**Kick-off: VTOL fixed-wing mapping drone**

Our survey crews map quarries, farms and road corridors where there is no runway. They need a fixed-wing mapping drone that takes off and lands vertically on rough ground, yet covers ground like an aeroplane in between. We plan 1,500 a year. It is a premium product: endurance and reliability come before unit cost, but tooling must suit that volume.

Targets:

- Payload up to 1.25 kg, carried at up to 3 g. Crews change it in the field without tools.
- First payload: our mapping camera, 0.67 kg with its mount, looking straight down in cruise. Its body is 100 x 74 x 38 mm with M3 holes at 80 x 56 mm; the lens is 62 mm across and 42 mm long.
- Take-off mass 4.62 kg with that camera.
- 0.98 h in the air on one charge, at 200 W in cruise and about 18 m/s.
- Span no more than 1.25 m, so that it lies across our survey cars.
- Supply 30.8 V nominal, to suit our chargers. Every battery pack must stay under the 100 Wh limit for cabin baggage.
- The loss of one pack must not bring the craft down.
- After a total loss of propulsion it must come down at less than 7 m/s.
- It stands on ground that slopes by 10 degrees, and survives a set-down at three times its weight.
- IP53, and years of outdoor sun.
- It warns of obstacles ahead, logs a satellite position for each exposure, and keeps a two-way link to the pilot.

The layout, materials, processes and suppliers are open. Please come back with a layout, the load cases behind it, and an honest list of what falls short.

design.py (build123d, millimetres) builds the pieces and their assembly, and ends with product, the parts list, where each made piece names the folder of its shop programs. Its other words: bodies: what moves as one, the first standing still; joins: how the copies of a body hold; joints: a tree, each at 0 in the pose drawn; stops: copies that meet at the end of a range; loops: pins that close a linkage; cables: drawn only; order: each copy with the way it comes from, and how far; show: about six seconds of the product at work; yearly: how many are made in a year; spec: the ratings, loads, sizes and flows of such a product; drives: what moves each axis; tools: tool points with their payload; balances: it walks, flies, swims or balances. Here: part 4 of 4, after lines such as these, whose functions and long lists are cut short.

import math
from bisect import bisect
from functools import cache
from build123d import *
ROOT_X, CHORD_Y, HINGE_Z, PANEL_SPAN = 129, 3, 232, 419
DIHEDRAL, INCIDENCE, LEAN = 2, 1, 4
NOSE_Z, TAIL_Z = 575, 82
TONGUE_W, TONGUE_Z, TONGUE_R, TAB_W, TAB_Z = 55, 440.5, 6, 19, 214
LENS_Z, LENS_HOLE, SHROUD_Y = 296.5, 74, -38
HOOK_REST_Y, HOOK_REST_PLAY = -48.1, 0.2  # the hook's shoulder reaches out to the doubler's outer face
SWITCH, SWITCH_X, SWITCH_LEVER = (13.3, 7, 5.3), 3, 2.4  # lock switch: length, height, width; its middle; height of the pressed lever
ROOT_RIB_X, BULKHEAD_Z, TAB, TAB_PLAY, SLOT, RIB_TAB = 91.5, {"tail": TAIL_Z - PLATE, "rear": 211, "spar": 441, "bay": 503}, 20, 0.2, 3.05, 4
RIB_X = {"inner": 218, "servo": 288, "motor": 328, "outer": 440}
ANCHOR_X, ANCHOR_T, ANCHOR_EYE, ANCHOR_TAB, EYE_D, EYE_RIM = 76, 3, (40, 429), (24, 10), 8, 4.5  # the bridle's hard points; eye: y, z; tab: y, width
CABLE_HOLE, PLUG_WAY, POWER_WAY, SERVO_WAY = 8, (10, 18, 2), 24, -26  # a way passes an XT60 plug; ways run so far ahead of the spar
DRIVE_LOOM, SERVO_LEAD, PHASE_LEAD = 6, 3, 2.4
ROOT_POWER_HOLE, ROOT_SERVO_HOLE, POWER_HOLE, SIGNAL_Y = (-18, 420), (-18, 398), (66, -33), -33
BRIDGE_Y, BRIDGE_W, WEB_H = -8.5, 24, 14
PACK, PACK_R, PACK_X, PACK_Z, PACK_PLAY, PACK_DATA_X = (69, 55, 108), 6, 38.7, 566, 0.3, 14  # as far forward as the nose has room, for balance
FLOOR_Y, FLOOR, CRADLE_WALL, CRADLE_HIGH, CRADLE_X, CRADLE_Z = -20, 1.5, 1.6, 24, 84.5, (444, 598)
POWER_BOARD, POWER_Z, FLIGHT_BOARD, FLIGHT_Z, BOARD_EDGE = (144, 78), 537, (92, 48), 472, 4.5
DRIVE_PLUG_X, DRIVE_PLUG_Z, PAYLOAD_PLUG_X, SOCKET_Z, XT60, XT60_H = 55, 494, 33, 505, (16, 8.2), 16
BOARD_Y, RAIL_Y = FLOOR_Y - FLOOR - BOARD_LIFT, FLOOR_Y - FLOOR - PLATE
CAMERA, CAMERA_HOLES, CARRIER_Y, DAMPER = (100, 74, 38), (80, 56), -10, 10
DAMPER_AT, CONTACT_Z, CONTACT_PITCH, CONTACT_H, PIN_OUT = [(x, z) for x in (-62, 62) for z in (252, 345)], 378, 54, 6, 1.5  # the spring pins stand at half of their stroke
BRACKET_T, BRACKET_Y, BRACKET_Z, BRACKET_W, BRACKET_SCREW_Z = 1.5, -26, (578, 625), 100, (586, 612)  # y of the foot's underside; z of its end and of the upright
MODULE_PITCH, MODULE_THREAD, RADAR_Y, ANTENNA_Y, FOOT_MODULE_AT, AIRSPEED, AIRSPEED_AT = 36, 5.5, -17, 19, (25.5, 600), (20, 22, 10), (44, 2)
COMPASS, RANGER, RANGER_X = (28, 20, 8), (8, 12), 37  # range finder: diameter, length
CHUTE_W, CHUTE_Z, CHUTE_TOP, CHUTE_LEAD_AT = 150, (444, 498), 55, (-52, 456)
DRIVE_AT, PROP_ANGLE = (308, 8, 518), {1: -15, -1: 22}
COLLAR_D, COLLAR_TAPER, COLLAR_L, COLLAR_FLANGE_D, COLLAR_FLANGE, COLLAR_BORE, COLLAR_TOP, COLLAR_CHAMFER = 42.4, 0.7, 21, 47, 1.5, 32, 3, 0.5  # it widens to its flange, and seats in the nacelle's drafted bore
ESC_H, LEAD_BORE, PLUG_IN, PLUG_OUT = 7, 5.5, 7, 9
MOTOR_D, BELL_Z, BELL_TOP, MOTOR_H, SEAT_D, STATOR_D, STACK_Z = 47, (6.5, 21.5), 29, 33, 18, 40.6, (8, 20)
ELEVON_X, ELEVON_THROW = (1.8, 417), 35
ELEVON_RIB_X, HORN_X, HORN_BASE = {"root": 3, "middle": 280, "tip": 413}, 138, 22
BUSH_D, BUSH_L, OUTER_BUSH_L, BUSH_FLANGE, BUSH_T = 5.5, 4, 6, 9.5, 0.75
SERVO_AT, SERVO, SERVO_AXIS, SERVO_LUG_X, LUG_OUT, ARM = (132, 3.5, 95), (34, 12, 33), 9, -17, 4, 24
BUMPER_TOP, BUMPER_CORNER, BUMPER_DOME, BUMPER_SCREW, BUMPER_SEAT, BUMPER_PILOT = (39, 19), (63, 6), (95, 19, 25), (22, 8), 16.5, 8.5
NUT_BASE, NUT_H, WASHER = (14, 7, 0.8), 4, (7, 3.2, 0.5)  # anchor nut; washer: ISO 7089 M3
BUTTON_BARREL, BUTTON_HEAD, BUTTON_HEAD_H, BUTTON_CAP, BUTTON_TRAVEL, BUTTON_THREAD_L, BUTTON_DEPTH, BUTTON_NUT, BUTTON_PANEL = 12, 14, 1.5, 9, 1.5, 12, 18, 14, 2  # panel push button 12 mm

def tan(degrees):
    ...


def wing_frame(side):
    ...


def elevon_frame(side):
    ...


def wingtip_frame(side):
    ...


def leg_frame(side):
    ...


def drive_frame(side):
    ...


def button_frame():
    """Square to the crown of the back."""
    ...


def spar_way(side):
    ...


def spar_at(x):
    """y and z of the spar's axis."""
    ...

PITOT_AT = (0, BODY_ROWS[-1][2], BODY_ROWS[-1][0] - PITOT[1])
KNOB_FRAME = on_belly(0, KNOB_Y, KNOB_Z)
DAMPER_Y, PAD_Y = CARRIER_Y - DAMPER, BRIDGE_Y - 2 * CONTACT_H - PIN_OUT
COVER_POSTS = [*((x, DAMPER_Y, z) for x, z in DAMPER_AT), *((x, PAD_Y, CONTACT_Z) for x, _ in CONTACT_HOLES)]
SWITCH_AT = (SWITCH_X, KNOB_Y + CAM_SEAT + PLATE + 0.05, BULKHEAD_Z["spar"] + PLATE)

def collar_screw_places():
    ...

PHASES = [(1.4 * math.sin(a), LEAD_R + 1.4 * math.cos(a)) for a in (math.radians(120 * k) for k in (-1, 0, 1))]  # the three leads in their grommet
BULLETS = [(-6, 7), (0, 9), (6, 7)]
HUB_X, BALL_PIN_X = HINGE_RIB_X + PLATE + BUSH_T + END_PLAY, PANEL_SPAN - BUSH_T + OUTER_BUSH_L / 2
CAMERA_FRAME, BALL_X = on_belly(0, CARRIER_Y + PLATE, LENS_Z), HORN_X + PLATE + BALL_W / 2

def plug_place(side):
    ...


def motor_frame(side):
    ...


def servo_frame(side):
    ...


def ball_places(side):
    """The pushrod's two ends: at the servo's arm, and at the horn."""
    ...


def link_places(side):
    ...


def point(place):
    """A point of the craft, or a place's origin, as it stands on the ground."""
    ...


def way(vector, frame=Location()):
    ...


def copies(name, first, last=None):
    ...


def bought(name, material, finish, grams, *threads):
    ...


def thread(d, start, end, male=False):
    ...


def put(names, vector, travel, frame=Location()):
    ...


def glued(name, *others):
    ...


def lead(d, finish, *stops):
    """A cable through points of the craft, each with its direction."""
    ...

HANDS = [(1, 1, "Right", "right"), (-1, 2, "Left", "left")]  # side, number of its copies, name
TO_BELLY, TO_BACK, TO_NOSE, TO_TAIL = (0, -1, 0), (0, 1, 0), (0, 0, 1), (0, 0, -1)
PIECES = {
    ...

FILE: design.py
    "Nose seal": bought("self-adhesive closed-cell foam strip 1 x 1.5, cut to 320", "foam", "black rubber", 0.1),
    "Payload seal": bought("self-adhesive closed-cell foam tape 3.5 x 1.5, cut to 780", "foam", "black rubber", 0.6),
    "Hatch seal": bought("self-adhesive closed-cell foam tape 4 x 1.5, cut to 570", "foam", "black rubber", 0.5),
    "Sealing washer": bought("rubber washer 4 x 9 x 1", "rubber EPDM", "black rubber", 0.06),
    "Screw retainer": bought("push-on retaining washer for M4, 9 x 0.5", "PA6", "white plastic", 0.03),
    "Pivot screw, thread lock": bought("shoulder screw 4 x 5, M3, 12.9", "alloy steel 12.9", "black zinc flake", 1.6, thread(3, (0, 0, -1.5), (0, 0, -7), True)),
    **{name: bought("bonded anchor nut M3, self-locking, base 14 x 7", "stainless steel", "stainless steel", 0.9, thread(3, (0, 0, 0), (0, 0, NUT_H))) for name in ("Rail nut", "Contact nut", "Keeper nut", "Nose nut")},
    "Thumb screw": bought("knurled thumb screw M4 x 10, with collar, head 16 x 9.5", "stainless steel", "stainless steel", 8, thread(4, (0, 0, 0), (0, 0, -10), True)),
    **{name: bought(f"flanged plain bush 4 x 5.5 x {length}, flange 9.5, plastic", "PA6", "grey plastic", grams) for name, length, grams in (("Inner bush", BUSH_L, 0.12), ("Outer bush", OUTER_BUSH_L, 0.15))},
    # Screws in tapped holes, but for the thumb screw, have a nylon locking patch where their name gives no other lock
    **{name: {"bought": size} for size, names in {
        "ISO7380 M3x8": ["Nose screw", "Cradle screw", "Contact screw", "Motor screw, thread lock"], "ISO7380 M3x6": ["Carrier screw", "Camera screw", "Pad screw"], "ISO7380 M3x10": ["Parachute screw", "Keeper screw"],
        "ISO7380 M4x35": ["Post screw"], "ISO4762 M2.5x6": ["Upright screw", "Foot screw", "Controller screw"], "ISO4762 M2x4": ["Servo screw"],
        "TAPPING 2.9x9.5": ["Bracket screw", "Cam screw", "Bumper screw"], "TAPPING 2.9x8": ["Board screw"], "INSERT M3x6": ["Post insert"],
        "ISO7089 M3": ["Cam washer"], "ORING 4.5x1.5": ["Leg O-ring"]}.items() for name in names},
    **{name: {"bought": size, "finish": "black zinc flake"} for name, size in (("Collar screw", "ISO10642 M3x8"), ("Propeller screw, thread lock", "ISO4762 M3x12"))},
    **{name: {"bought": size, "finish": "stainless steel"} for name, size in (("Link screw, thread lock", "ISO4762 M2x8"), ("Pushrod", "ROD M2.5x80"), ("Lock nut", "ISO4032 M2.5"))},
}

BODIES = {"airframe": ["Root rib-1"], "payload knob": ["Payload knob-1", "Lock cam-1", "Cam washer-1", "Cam screw-1"], "button": ["Button cap-1"]}
JOINTS = [{"name": "payload lock", "type": "hinge", "on": "airframe", "moves": "payload knob", "at": point(KNOB_FRAME), "axis": way(TO_BACK), "range": [0, 90], "holds_by": ["Wave washer-1", "Lock cam-1"]},
          {"name": "power button", "type": "slide", "on": "airframe", "moves": "button", "at": point(button_frame() * Pos(0, 0, BUTTON_HEAD_H)), "axis": way((0, 0, -1), button_frame()), "range": [0, BUTTON_TRAVEL]}]

JOINS = [*glued("Spar joiner-1", *copies("Main spar", 2)), *glued("Tail block-1", "Tail bulkhead-1", "Belly doubler-1", "Back doubler-1"), *glued("Battery cradle-1", "Hatch post-1", *copies("Nose nut", 2)),
         *glued("Contact bridge-1", *copies("Bridge web", 2), *copies("Contact nut", 2)), *glued("Spar bulkhead-1", *copies("Cradle rail", 2), *copies("Keeper nut", 2), *copies("Bridle anchor", 2), "Lock switch-1"),
         *glued("Nose seal-1", "Belly doubler-1"), *glued("Hatch seal-1", "Battery hatch-1"), *glued("Payload seal-1", "Belly doubler-1"), *glued("Lens seal-1", "Payload cover-1"),
         *[join for name in ("Belly doubler-1", "Back doubler-1") for join in glued(name, "Root rib-1", "Root rib-2", "Tail bulkhead-1", "Rear bulkhead-1", "Spar bulkhead-1")],
         *glued("Back doubler-1", "Back shell-1", "Bay bulkhead-1"), *glued("Fin root-1", "Right fin skin-1", "Left fin skin-1"), *glued("Right fin skin-1", "Left fin skin-1"),
         *glued("Belly doubler-1", "Front panel-1", "Rear panel-1"), *glued("Back doubler-1", "Parachute lid-1"), *glued("Compass-1", "Tail bulkhead-1"), *glued("Airspeed sensor-1", "Nose bracket-1"),  # double-sided tape
         ["Fin root-1", "Tail block-1", "snap"], *glued("Lens glass-1", "Camera lens-1"), ["Range finder-1", "Tail bumper-1", "press"], ["Screw retainer-1", "Thumb screw-1", "press"],
         *[[name, "Payload cover-1", "press"] for name in copies("Post insert", len(COVER_POSTS))]]  # the knurled inserts are set hot
LOOPS, DRIVES, WING_STEPS, SKIN_STEPS, FITTING_STEPS, WING_LEADS = [], [], [], [], [], []

for side, n, Hand, hand in HANDS:
    wing, drive, leg, out = wing_frame(side), drive_frame(side), leg_frame(side), (side, 0, 0)
    pair = lambda name, count=2: copies(name, count * (n - 1) + 1, count * n)
    ribs = [f"{name} rib-{n}" for name in ("Inner", "Servo", "Motor", "Outer")]
    elevon_ribs = [f"Elevon {name}-{n}" for name in ("root rib", "horn", "middle rib", "tip rib")]
    wing_skins, elevon_skins = ([f"{Hand} {part} {face} skin-1" for face in ("belly", "back")] for part in ("wing", "elevon"))
    tip_skins, tip_rib = [f"{Hand} wingtip {face} skin-1" for face in ("inner", "outer")], f"{Hand} tip rib-1"
    hub, ball_pin, pivot, grommets = f"Pivot hub-{n}", f"Ball pin-{n}", f"Pivot screw, thread lock-{n}", [f"Loom grommet-{n}", f"Servo grommet-{n}"]
    wing_tape, elevon_tape, nacelle, blend = (f"{Hand} {name}-1" for name in ("wing tape", "elevon tape", "nacelle", "nacelle fillet"))
    balls, links, ball_screws, motor = pair("Link ball"), pair("Ball link"), pair("Link screw, thread lock"), [f"Motor base-{n}", f"Motor stator-{n}", f"Motor bell-{n}", *pair("Motor bearing")]
    BODIES |= {f"{hand} rotor": [f"Motor bell-{n}", f"{Hand} propeller-1", *pair("Propeller screw, thread lock")],
               f"{hand} elevon": [f"Elevon tube-{n}", *elevon_skins, elevon_tape, *elevon_ribs, hub, ball_pin, pivot, balls[1], ball_screws[1]],
               f"{hand} servo arm": [f"Servo arm-{n}", balls[0], ball_screws[0]], f"{hand} pushrod": [f"Pushrod-{n}", *links, *pair("Lock nut")]}
    span, throw = way((1, 0, 0), wing), [-ELEVON_THROW, ELEVON_THROW]
    JOINTS += [{"name": f"{hand} propeller", "type": "hinge", "on": "airframe", "moves": f"{hand} rotor", "at": point(drive * Pos(0, 0, MOTOR_H)), "axis": way((0, 0, side), drive)},
               {"name": f"{hand} elevon", "type": "hinge", "on": "airframe", "moves": f"{hand} elevon", "at": point(wing * Pos(side * HORN_X, 0, 0)), "axis": span, "range": throw},
               {"name": f"{hand} servo", "type": "hinge", "on": "airframe", "moves": f"{hand} servo arm", "at": point(servo_frame(side)), "axis": span},  # swings as far as the elevon, 1 to 1, and not all round
               {"name": f"{hand} pushrod", "type": "hinge", "on": f"{hand} servo arm", "moves": f"{hand} pushrod", "at": point(ball_places(side)[0]), "axis": span}]  # both ball links work as hinges
    LOOPS += [{"between": [f"{hand} pushrod", f"{hand} elevon"], "at": point(ball_places(side)[1]), "axis": span}]
    DRIVES += [{"joint": f"{hand} propeller", "by": [f"Motor stator-{n}", f"Motor bell-{n}"], "rated": 0.55, "peak": 0.9, "speed": 57000},
               {"joint": f"{hand} elevon", "by": [f"Servo-{n}", f"Servo arm-{n}"], "rated": 0.6, "peak": 1.8, "speed": 400}]

    JOINS += [*glued(f"Root rib-{n}", "Tail bulkhead-1", "Rear bulkhead-1", "Spar bulkhead-1", "Bay bulkhead-1", "Contact bridge-1", *copies("Bridge web", 2)), *glued(f"Cradle rail-{n}", f"Root rib-{n}", *pair("Rail nut", 3)),
              *glued(f"Main spar-{n}", f"Root rib-{n}", f"Bridle anchor-{n}"), *glued(f"Servo tray-{n}", *ribs[:2]), *glued(f"Rear spar-{n}", f"Hinge rib-{n}", *ribs),
              *glued("Belly doubler-1", f"{Hand} belly shell-1", wing_skins[0]), *glued("Back doubler-1", wing_skins[1]), *glued(wing_skins[0], f"{Hand} belly shell-1"), *glued(wing_skins[1], "Back shell-1"), *glued(*wing_skins), *glued(*elevon_skins), *glued(*tip_skins),
              *glued(f"{Hand} body tape-1", f"{Hand} belly shell-1", "Back shell-1", *wing_skins), *glued("Back shell-1", f"{Hand} belly shell-1"),
              *[join for skin in wing_skins for join in glued(skin, *ribs, f"Rear spar-{n}", f"Hinge rib-{n}", tip_rib, nacelle, blend, wing_tape)], *glued(nacelle, blend, *pair("Screw cup", 4)),
              *[join for skin in elevon_skins for join in glued(skin, *elevon_ribs, elevon_tape)], *glued(hub, f"Elevon tube-{n}", elevon_ribs[0]), *glued(ball_pin, elevon_ribs[-1]),
              *[join for skin in tip_skins for join in glued(skin, tip_rib, f"Leg socket-{n}")],
              *glued(f"Inner bush-{n}", f"Hinge rib-{n}"), *glued(f"Outer bush-{n}", tip_rib),
              *glued(f"{Hand} servo cover-1", wing_skins[1]),  # double-sided tape, which peels off for service
              *glued(f"Leg rod-{n}", f"Leg foot-{n}", f"Leg plug-{n}"), [f"Leg O-ring-{n}", f"Leg socket-{n}", "press"], [f"Lead grommet-{n}", f"Collar-{n}", "press"],
              *[[name, ribs[0], "press"] for name in grommets], [f"Drive plug-{n}", f"Speed controller-{n}", "press"]]

    WING_STEPS += [put(ribs[0], spar_way(side), 350), put(grommets, (-side, 0, 0), 10), put(f"Servo tray-{n}", out, 10, wing), *[put(rib, spar_way(side), 280) for rib in ribs[1:]],
                   put(f"Rear spar-{n}", TO_TAIL, 20), put(f"Hinge rib-{n}", (-side, 0, 0), 10, wing), put(f"Inner bush-{n}", out, 10, wing)]
    SKIN_STEPS += [put(wing_tape, TO_NOSE, 40), put(f"{Hand} belly shell-1", TO_BELLY, 80), put(wing_skins[0], TO_BELLY, 80), put(wing_skins[1], TO_BACK, 80)]
    FITTING_STEPS += [{"group": f"{hand} band", "steps": [{"put": [tip_rib]}, put(f"Outer bush-{n}", (-side, 0, 0), 10, wing)]}, put(f"@{hand} band", out, 25, wing),
                      {"group": f"{hand} wingtip", "steps": [{"put": [tip_skins[0]]}, put(tip_skins[1], TO_BACK, 60, wingtip_frame(side)), put(f"Leg socket-{n}", TO_TAIL, 40, leg)]},
                      put(f"@{hand} wingtip", out, 25, wing),
                      {"group": f"{hand} leg", "steps": [{"put": [f"Leg rod-{n}"]}, put(f"Leg foot-{n}", TO_TAIL, 15, leg), put(f"Leg plug-{n}", TO_NOSE, 15, leg), put(f"Leg O-ring-{n}", TO_NOSE, 8, leg)]},
                      put(f"@{hand} leg", TO_TAIL, 60, leg),
                      {"group": f"{hand} elevon", "steps": [{"put": [hub]}, put(elevon_ribs[0], (-side, 0, 0), 15, wing), put(f"Elevon tube-{n}", out, 20, wing), *[put(rib, out, PANEL_SPAN, wing) for rib in elevon_ribs[1:]],
                                                           put(ball_pin, out, 30, wing), put(elevon_tape, TO_NOSE, 25, elevon_frame(side)),
                                                           put(elevon_skins[0], TO_BELLY, 30, elevon_frame(side)), put(elevon_skins[1], TO_BACK, 40, elevon_frame(side))]},
                      {"put": [f"@{hand} elevon"], "turn": {"at": point(wing * Pos(side * BALL_PIN_X, 0, 0)), "axis": way((0, -0.6 * side, 0.8 * side), wing), "angle": 5}, "path": [way((-4.8 * side, 0, 0), wing), way((0, -60, -45), wing)]},
                      {"put": [pivot], "path": [way((-70 * side, 0, 0), wing), way((0, 0, 50)), way((0, -90, 0))]},
                      put([f"Servo-{n}", f"Servo arm-{n}"], TO_BACK, 40, wing), put(pair("Servo screw", 3), TO_BACK, 20, wing),
                      put(nacelle, (0, tan(INCIDENCE), 1), 100), {"put": [blend], "in_place": "poured"}, *[put(name, TO_NOSE, 8, drive * place) for name, place in zip(pair("Screw cup", 4), collar_screw_places())],
                      {"group": f"{hand} drive unit", "steps": [{"put": [f"Collar-{n}"]}, put(f"Lead grommet-{n}", TO_TAIL, 25, drive), put(motor, TO_NOSE, 20, drive), put(pair("Motor screw, thread lock", 4), TO_TAIL, 35, drive),
                                                                put(f"Speed controller-{n}", TO_TAIL, 25, drive), put(pair("Controller screw"), TO_TAIL, 15, drive), put(f"Drive plug-{n}", TO_TAIL, 15, drive)]},
                      put(f"@{hand} drive unit", TO_NOSE, 45, drive), *[put(name, TO_NOSE, 12, drive * place) for name, place in zip(pair("Collar screw", 4), collar_screw_places())],
                      put(f"{Hand} propeller-1", TO_NOSE, 15, drive), put(pair("Propeller screw, thread lock"), TO_NOSE, 20, drive),
                      {"group": f"{hand} link", "steps": [{"put": [f"Pushrod-{n}"]}, *[put(nut, (-1, 0, 0), 15, place) for nut, place in zip(pair("Lock nut"), link_places(side))],
                                                          *[put([link, ball], (-1, 0, 0), 15, place) for link, ball, place in zip(links, balls, link_places(side))]]},
                      {"put": [f"@{hand} link"], "path": [way((side, 0, 0), wing), way((0, 30, 0), wing)]}, put(ball_screws, out, 15, wing), put(f"{Hand} servo cover-1", TO_BACK, 30, wing)]

    def along_spar(x, ahead):
        y, z = spar_at(x)
        return (side * x, y, z + ahead), spar_way(side)
    loom = [((side * POWER_HOLE[0], POWER_HOLE[1], BULKHEAD_Z["spar"] + 1), (side * 0.2, 0, -1)), ((side * (ROOT_RIB_X + 1), *ROOT_POWER_HOLE), (side, 0.45, 0)),
            ((side * 122, -3, 442), (side * 0.6, 0.3, 1)), ((side * 155, 7, 468), (side, 0.05, 0)),  # slack: it slides out through its grommet with the drive unit, and is drawn back from the payload bay
            along_spar(RIB_X["inner"], POWER_WAY), along_spar(RIB_X["servo"], POWER_WAY), ((side * DRIVE_AT[0], 12.5, 462), TO_NOSE), ((plug_place(side) * Pos(0, 0, -PLUG_IN - PLUG_OUT)).position, TO_NOSE)]
    WING_LEADS += [lead(DRIVE_LOOM, "black rubber", ((side * DRIVE_PLUG_X, BOARD_Y - 6, DRIVE_PLUG_Z), TO_TAIL), ((side * DRIVE_PLUG_X, BOARD_Y - 6, DRIVE_PLUG_Z - 14), TO_TAIL), *loom),
                   lead(2, "grey rubber", ((side * 32, BOARD_Y - 5, FLIGHT_Z - 20), TO_BELLY), ((side * 44, BOARD_Y - 16, FLIGHT_Z - 16), (side, 0, 0.2)), *loom),  # DShot and its ground: from the spar bulkhead on, inside the loom's sleeve
                   *[lead(PHASE_LEAD, "black rubber", *[((drive * Pos(*at, z)).position, (0, -tan(LEAN), 1)) for at, z in ((bullet, 6 - COLLAR_L), (phase, -COLLAR_TOP), (phase, COLLAR_FLANGE + STACK_Z[0]))]) for bullet, phase in zip(BULLETS, PHASES)],
                   lead(SERVO_LEAD, "black rubber", ((side * 34, BOARD_Y - 8, FLIGHT_Z - 11), TO_BELLY), ((side * 44, SIGNAL_Y - 1, BULKHEAD_Z["spar"] + 1), (side * 0.3, 0.1, -1)), ((side * (ROOT_RIB_X + 1), *ROOT_SERVO_HOLE), (side, 0.3, -0.1)),
                        along_spar(RIB_X["inner"], SERVO_WAY), ((servo_frame(side) * Pos(side * SERVO_LUG_X, 3, SERVO[2] - SERVO_AXIS)).position, TO_TAIL)),
                   lead(4, "grey rubber", ((side * FOOT_MODULE_AT[0], BRACKET_Y - 8, BRACKET_Z[0]), (0, -0.4, -1)), ((side * 27, BOARD_Y - 16, POWER_Z), TO_TAIL), ((side * 27, BOARD_Y - 16, SOCKET_Z), TO_TAIL),
                        ((side * 27, BOARD_Y - 5, FLIGHT_Z + 20), TO_BACK)),  # radio and GNSS receiver
                   lead(3, "white nylon", ((side * 30, CHUTE_TOP - 5, CHUTE_Z[0]), (side * 0.6, 0, -1)), ((side * 62, CHUTE_TOP - 10, ANCHOR_EYE[1] + 2), (side, -0.4, -0.1)),
                        ((side * (ANCHOR_X + ANCHOR_T / 2), ANCHOR_EYE[0] + 2, ANCHOR_EYE[1]), out))]  # a leg of the bridle: Dyneema, 8 kN, spliced through the anchor's eye

ORDER = [
    {"group": "bridge", "steps": [{"put": ["Contact bridge-1"]}, put(copies("Contact nut", 2), TO_BACK, 10), put(copies("Bridge web", 2), TO_BACK, 20)]},
    *[{"group": f"{hand} rail", "steps": [{"put": [f"Cradle rail-{n}"]}, put(copies("Rail nut", 3 * n - 2, 3 * n), TO_BELLY, 10)]} for side, n, Hand, hand in HANDS],
    {"group": "spar bulkhead", "steps": [{"put": ["Spar bulkhead-1"]}, put(copies("Keeper nut", 2), TO_TAIL, 10), put(copies("Bridle anchor", 2), TO_TAIL, 10), put("Lock switch-1", TO_NOSE, 10)]},
    {"put": ["Root rib-1"]}, *[put(name, (-1, 0, 0), 20) for name in ("Rear bulkhead-1", "@spar bulkhead", "Bay bulkhead-1", "@bridge", "@right rail", "@left rail")],
    {"put": ["Spar joiner-1"], "path": [way(spar_way(-1) * ANCHOR_X), way(spar_way(1) * -100)]}, put("Main spar-1", spar_way(1), 100), put("Root rib-2", (-1, 0, 0), 20), put("Main spar-2", spar_way(-1), 100),
    put("Tail bulkhead-1", TO_TAIL, 20), put("Tail block-1", TO_TAIL, 20),
    *WING_STEPS, put("Belly doubler-1", TO_BELLY, 80), put("Back doubler-1", TO_BACK, 80), put("Back shell-1", TO_BACK, 80),
    *[put(f"{Hand} body tape-1", TO_BELLY, 80) for side, n, Hand, hand in HANDS], *SKIN_STEPS, *FITTING_STEPS,
    # All that follows is fitted to the bonded airframe, and comes off it again for service.
    put(["Power button-1", "Button cap-1"], TO_NOSE, 30, button_frame()), put("Button nut-1", TO_TAIL, 130, button_frame()),
    put("Payload contacts-1", TO_BELLY, 80), put(copies("Contact screw", 2), TO_BELLY, 80), put("Payload seal-1", TO_BELLY, 30),
    {"group": "payload", "steps": [
        {"group": "camera", "steps": [{"put": ["Camera carrier-1"]}, put(["Camera body-1", "Camera lens-1", "Lens glass-1"], TO_BACK, 50), put(copies("Camera screw", 4), TO_BELLY, 15)]},
        {"put": ["Payload cover-1"]}, put(copies("Post insert", len(COVER_POSTS)), TO_BACK, 15), put(copies("Damper", 4), TO_BACK, 15), put("Payload pad-1", TO_BACK, 15), put(copies("Pad screw", 2), TO_BACK, 15),
        put("Payload knob-1", TO_BELLY, 20), *[put(name, TO_BACK, 20) for name in ("Wave washer-1", "Lock cam-1", "Cam washer-1", "Cam screw-1")],
        put("@camera", TO_BACK, 60), put(copies("Carrier screw", 4), TO_BACK, 15), put("Lens seal-1", TO_BELLY, 30)]},
    # The payload hooks in and swings shut with its knob at 90 degrees, where the cam lies along the span, inside the ledge.
    {"put": ["@payload"], "turn": {"at": point((0, HOOK_REST_Y, TAB_Z)), "axis": [1, 0, 0], "angle": 15}, "path": [way((0, -2, 8)), way((0, -110, 30))]},
    {"put": ["Lock keeper-1"], "path": [way((0, 0, 15)), way((0, -40, 0))]}, put(copies("Keeper screw", 2), TO_NOSE, 150),
    {"group": "nose modules", "steps": [{"put": ["Nose bracket-1"]}, put(["Radar-1", "GNSS antenna-1", "Airspeed sensor-1"], TO_NOSE, 20), put(copies("Upright screw", 4), TO_TAIL, 60),
                                        put(["GNSS receiver-1", "Radio-1"], TO_BELLY, 20), put(copies("Foot screw", 4), TO_BACK, 70)]},
    {"group": "cradle", "steps": [{"put": ["Battery cradle-1"]}, put(copies("Nose nut", 2), TO_BELLY, 15), put("Hatch post-1", TO_BACK, 40), put("Post screw-1", TO_BELLY, 45), put(["Power board-1", "Flight board-1"], TO_BELLY, 50),
                                  put(copies("Board screw", 8), TO_BELLY, 30), put("@nose modules", TO_BELLY, 80), put(copies("Bracket screw", 2), TO_BELLY, 30)]},
    put("@cradle", TO_NOSE, 160), put(copies("Cradle screw", 4), TO_BACK, 90), put("Nose seal-1", TO_NOSE, 100), put("Nose cover-1", TO_NOSE, 100), put(copies("Nose screw", 2), TO_BACK, 90),
    put("Parachute-1", TO_BACK, 90), put(copies("Parachute screw", 2), TO_BACK, 90), put("Parachute lid-1", TO_BACK, 30), put("Front panel-1", TO_BELLY, 30),
    {"group": "bumper", "steps": [{"put": ["Tail bumper-1"]}, put("Range finder-1", TO_NOSE, 20)]}, put("@bumper", TO_TAIL, 25), put(copies("Bumper screw", 2), TO_TAIL, 30),
    {"put": ["Compass-1"], "path": [way((0, 0, 15)), way((0, -70, 0))]}, put("Rear panel-1", TO_BELLY, 40), put(copies("Battery pack", 2), TO_BACK, 90),
    {"group": "hatch", "steps": [{"put": ["Battery hatch-1"]}, put("Hatch seal-1", TO_BELLY, 40), put("Sealing washer-1", TO_BACK, 20), put("Thumb screw-1", TO_BACK, 25), put("Screw retainer-1", TO_BELLY, 20)]},
    put("@hatch", TO_BACK, 40),
    {"group": "fin", "steps": [{"put": ["Fin root-1"]}, put("Right fin skin-1", (1, 0, 0), 15), put("Left fin skin-1", (-1, 0, 0), 15)]}, put("@fin", TO_BACK, 60)]

product = {
    "name": "VTOL tailsitter mapping drone",
    "yearly": 1500,
    "pieces": PIECES,
    "bodies": BODIES,
    "joins": JOINS,
    "joints": JOINTS,
    "loops": LOOPS,
    "stops": [{"joint": "payload lock", "at": angle, "between": ["Lock cam-1", "Payload cover-1"]} for angle in (0, 90)],
    "drives": DRIVES,
    "tools": [{"on": "Camera carrier-1", "at": point(CAMERA_FRAME), "payload_kg": 1.25}],
    # Balance: with its leads the centre of mass lies at z = 421, ahead of the neutral point at 404 by 4% of the mean chord of 412, so the wing is stable, and glides with its elevons 2.5 degrees up.
    #   A payload of 1.25 kg leaves 3% with its own centre at z = 340, and 1% with it at the lens. Only the hover needs the flight board to steady it.
    "balances": True,
    # Rails: two packs, 30.8 V (35.2 full), each with its own protection, plug into the power board and join through ideal diodes: 35 A in hover, 70 A peak, half of that on each XT60.
    #   Their sockets are dead until the power button wakes them; they then ramp the bus up. Each reports charge, current and temperature by CAN, and the flight board reads each inlet's voltage too.
    #   What the motors return when they brake goes into the power board's 25 ohm shunt brake, which holds the bus between 37 and 43 V; all on the bus bears 50 V or more.
    #   The board's converters give 16 V 5 A (payload), 12 V 5 A (radio, radar), 7.4 V 5 A (servos) and 5 V 5 A (flight board, GNSS, sensors); each lead that leaves on 5 or 12 V has its own resettable fuse.
    # Each motor: 50 A controller in its collar, three phase leads 16 AWG PTFE with bullet plugs; fed by a 6 mm loom of 2 x 14 AWG PTFE and a DShot core, with an XT60 at each end; the core and its ground branch off to the flight board's drive socket. No encoder, no brake.
    # Each servo: its own driver and magnetic sensor; 3 x 22 AWG from the flight board's PWM socket.
    # GNSS receiver and radio: UART leads from the flight board; antenna by coax. The camera's exposure signal runs straight to the receiver's event input, and the receiver's PPS to the flight board.
    # Radar, airspeed sensor, compass and range finder: CAN. Payload: spring pins for supply, shutter, exposure signal and UART. Parachute: its own cell, which the flight board only charges; UART and stop line.
    # Lock switch: two cores to the flight board, which doesn't arm the motors while it is open, and ignores it in flight.
    # Stop: holding the power button opens both packs' switches. In flight the tablet's command disarms both controllers, and the parachute's stop line shorts both DShot signals before it fires.
    "cables": [
        *WING_LEADS,
        lead(2, "black rubber", ((-22, 10, BRACKET_Z[1] + 6), (-1, 0, 0)), ((-38, -10, BRACKET_Z[1] + 6), TO_BELLY), ((-38, BRACKET_Y - 5, FOOT_MODULE_AT[1] + 22), TO_TAIL)),  # the antenna's coax
        lead(4, "clear", (PITOT_AT, TO_TAIL), ((24, -3, 660), (1, 0.1, -0.6)), ((*AIRSPEED_AT, BRACKET_Z[1] + BRACKET_T + AIRSPEED[2] + 5), TO_TAIL)),  # the pitot tube
        lead(3, "grey rubber", ((AIRSPEED_AT[0], -9, BRACKET_Z[1] + 6), TO_BELLY), ((30, RADAR_Y - 3, BRACKET_Z[1] + 6), (-1, 0, 0))),
        lead(3, "grey rubber", ((30, RADAR_Y - 11, BRACKET_Z[1] + 6), (1, 0, 0)), ((52, BRACKET_Y - 4, BRACKET_Z[1] - 8), (0.3, -0.1, -1)), ((52, BOARD_Y - 10, BRACKET_Z[0] - 4), (-0.2, -0.3, -1)),
             ((20, BOARD_Y - 14, PACK_Z + 4), (-1, 0, 0)), ((0, BOARD_Y - 5, PACK_Z + 4), TO_BACK)),
        lead(4, "grey rubber", ((0, BOARD_Y - 10, SOCKET_Z), TO_BELLY), ((0, BOARD_Y - 20, SOCKET_Z - 10), TO_TAIL), ((0, BOARD_Y - 10, SOCKET_Z - 20), TO_BACK)),  # twelve loose cores between the boards
        lead(4, "black rubber", ((8, BRIDGE_Y - 3, CONTACT_Z + 6), TO_NOSE), ((14, -26, 418), (0.1, -0.5, 1)), ((17, SIGNAL_Y - 2, BULKHEAD_Z["spar"] + 1), (0.1, -0.2, 1)), ((22, BOARD_Y - 21, FLIGHT_Z + 10), (0.3, -0.1, 1)),
             ((PAYLOAD_PLUG_X, BOARD_Y - 10, SOCKET_Z), TO_BACK)),
        lead(3, "black rubber", ((-8, BRIDGE_Y - 3, CONTACT_Z + 6), TO_NOSE), ((8, -30, 420), (0.2, -0.4, 1)), ((11, SIGNAL_Y - 3, BULKHEAD_Z["spar"] + 1), (0, -0.3, 1)), ((11, BOARD_Y - 5, FLIGHT_Z - 20), TO_BACK)),
        lead(4, "black rubber", ((0, PAD_Y + 3, CONTACT_Z - 6), TO_TAIL), ((0, -6, CONTACT_Z - 19), (0, 1, -0.4)), ((0, 10, LENS_Z + CAMERA[1] / 2), TO_TAIL)),  # a limp loop to the camera
        lead(3, "red rubber", ((CHUTE_LEAD_AT[0], FLOOR_Y, CHUTE_LEAD_AT[1]), TO_BELLY), ((-45, BOARD_Y - 13, FLIGHT_Z - 4), (0.5, -0.2, 1)), ((-33.5, BOARD_Y - 5, FLIGHT_Z + 11), TO_BACK)),
        lead(2.5, "black rubber", ((button_frame() * Pos(0, 0, -BUTTON_DEPTH - 5)).position, TO_BELLY), ((-8, -10, 408), (-0.1, -1, 0.5)), ((-11, SIGNAL_Y - 3, BULKHEAD_Z["spar"] + 1), (0, -0.3, 1)), ((-11, BOARD_Y - 5, FLIGHT_Z - 20), TO_BACK)),
        lead(1.5, "black rubber", ((SWITCH_AT[0], SWITCH_AT[1] + SWITCH_LEVER + SWITCH[1], SWITCH_AT[2] + SWITCH[2] / 2), TO_BACK), ((2, BOARD_Y - 12, FLIGHT_Z - 16), TO_NOSE), ((0, BOARD_Y - 5, FLIGHT_Z), TO_BACK)),  # the lock switch
        lead(2.5, "grey rubber", ((RANGER_X, BUMPER_SCREW[1], BUMPER_TOP[1]), TO_NOSE), ((44, 4, BULKHEAD_Z["tail"]), TO_NOSE), ((32, CHORD_Y, TAIL_Z + 11), (-1, 0, 0)), ((COMPASS[0] / 2, CHORD_Y, TAIL_Z + 5), (-1, 0, 0))),
        lead(2.5, "grey rubber", ((-COMPASS[0] / 2, CHORD_Y, TAIL_Z + 5), (-1, 0, 0)), ((-68, -6, BULKHEAD_Z["rear"]), (-0.2, 0, 1)), ((-82, -15, 265), TO_NOSE), ((-82, -18, 365), TO_NOSE),
             ((-22, SIGNAL_Y - 3, BULKHEAD_Z["spar"] + 1), (0.1, -0.3, 1)), ((-21, BOARD_Y - 5, FLIGHT_Z - 20), TO_BACK)),
    ],
    "order": ORDER,
    "show": [
        {"move": {"right propeller": 720, "left propeller": 720}, "seconds": 1, "steady": True},
        {"move": {"right propeller": 1800, "left propeller": 1800, "right elevon": 30, "left elevon": 30}, "seconds": 1.2, "steady": True},
        {"move": {"right propeller": 2880, "left propeller": 2880, "right elevon": -30, "left elevon": 30}, "seconds": 1.2, "steady": True},
        {"move": {"right propeller": 3960, "left propeller": 3960, "right elevon": -30, "left elevon": -30}, "seconds": 1.2, "steady": True},
        {"move": {"right propeller": 4680, "left propeller": 4680, "right elevon": 0, "left elevon": 0}, "seconds": 1, "steady": True},
        {"move": {"payload lock": 90}, "seconds": 0.6}],
    "spec": {"grams": 4620, "size": [1250, None, None], "volts": 30.8, "watts": 200, "ip": 53, "run_hours": 0.98,
             "loads": [*[{"on": f"Collar-{n}", "newtons": 34, "way": way(TO_NOSE, drive_frame(side)), "at": point(motor_frame(side))} for side, n, Hand, hand in HANDS],  # full thrust
                       {"on": "Camera carrier-1", "newtons": 37, "way": way(TO_BELLY), "at": point(CAMERA_FRAME)}]},  # the payload at 3 g
}
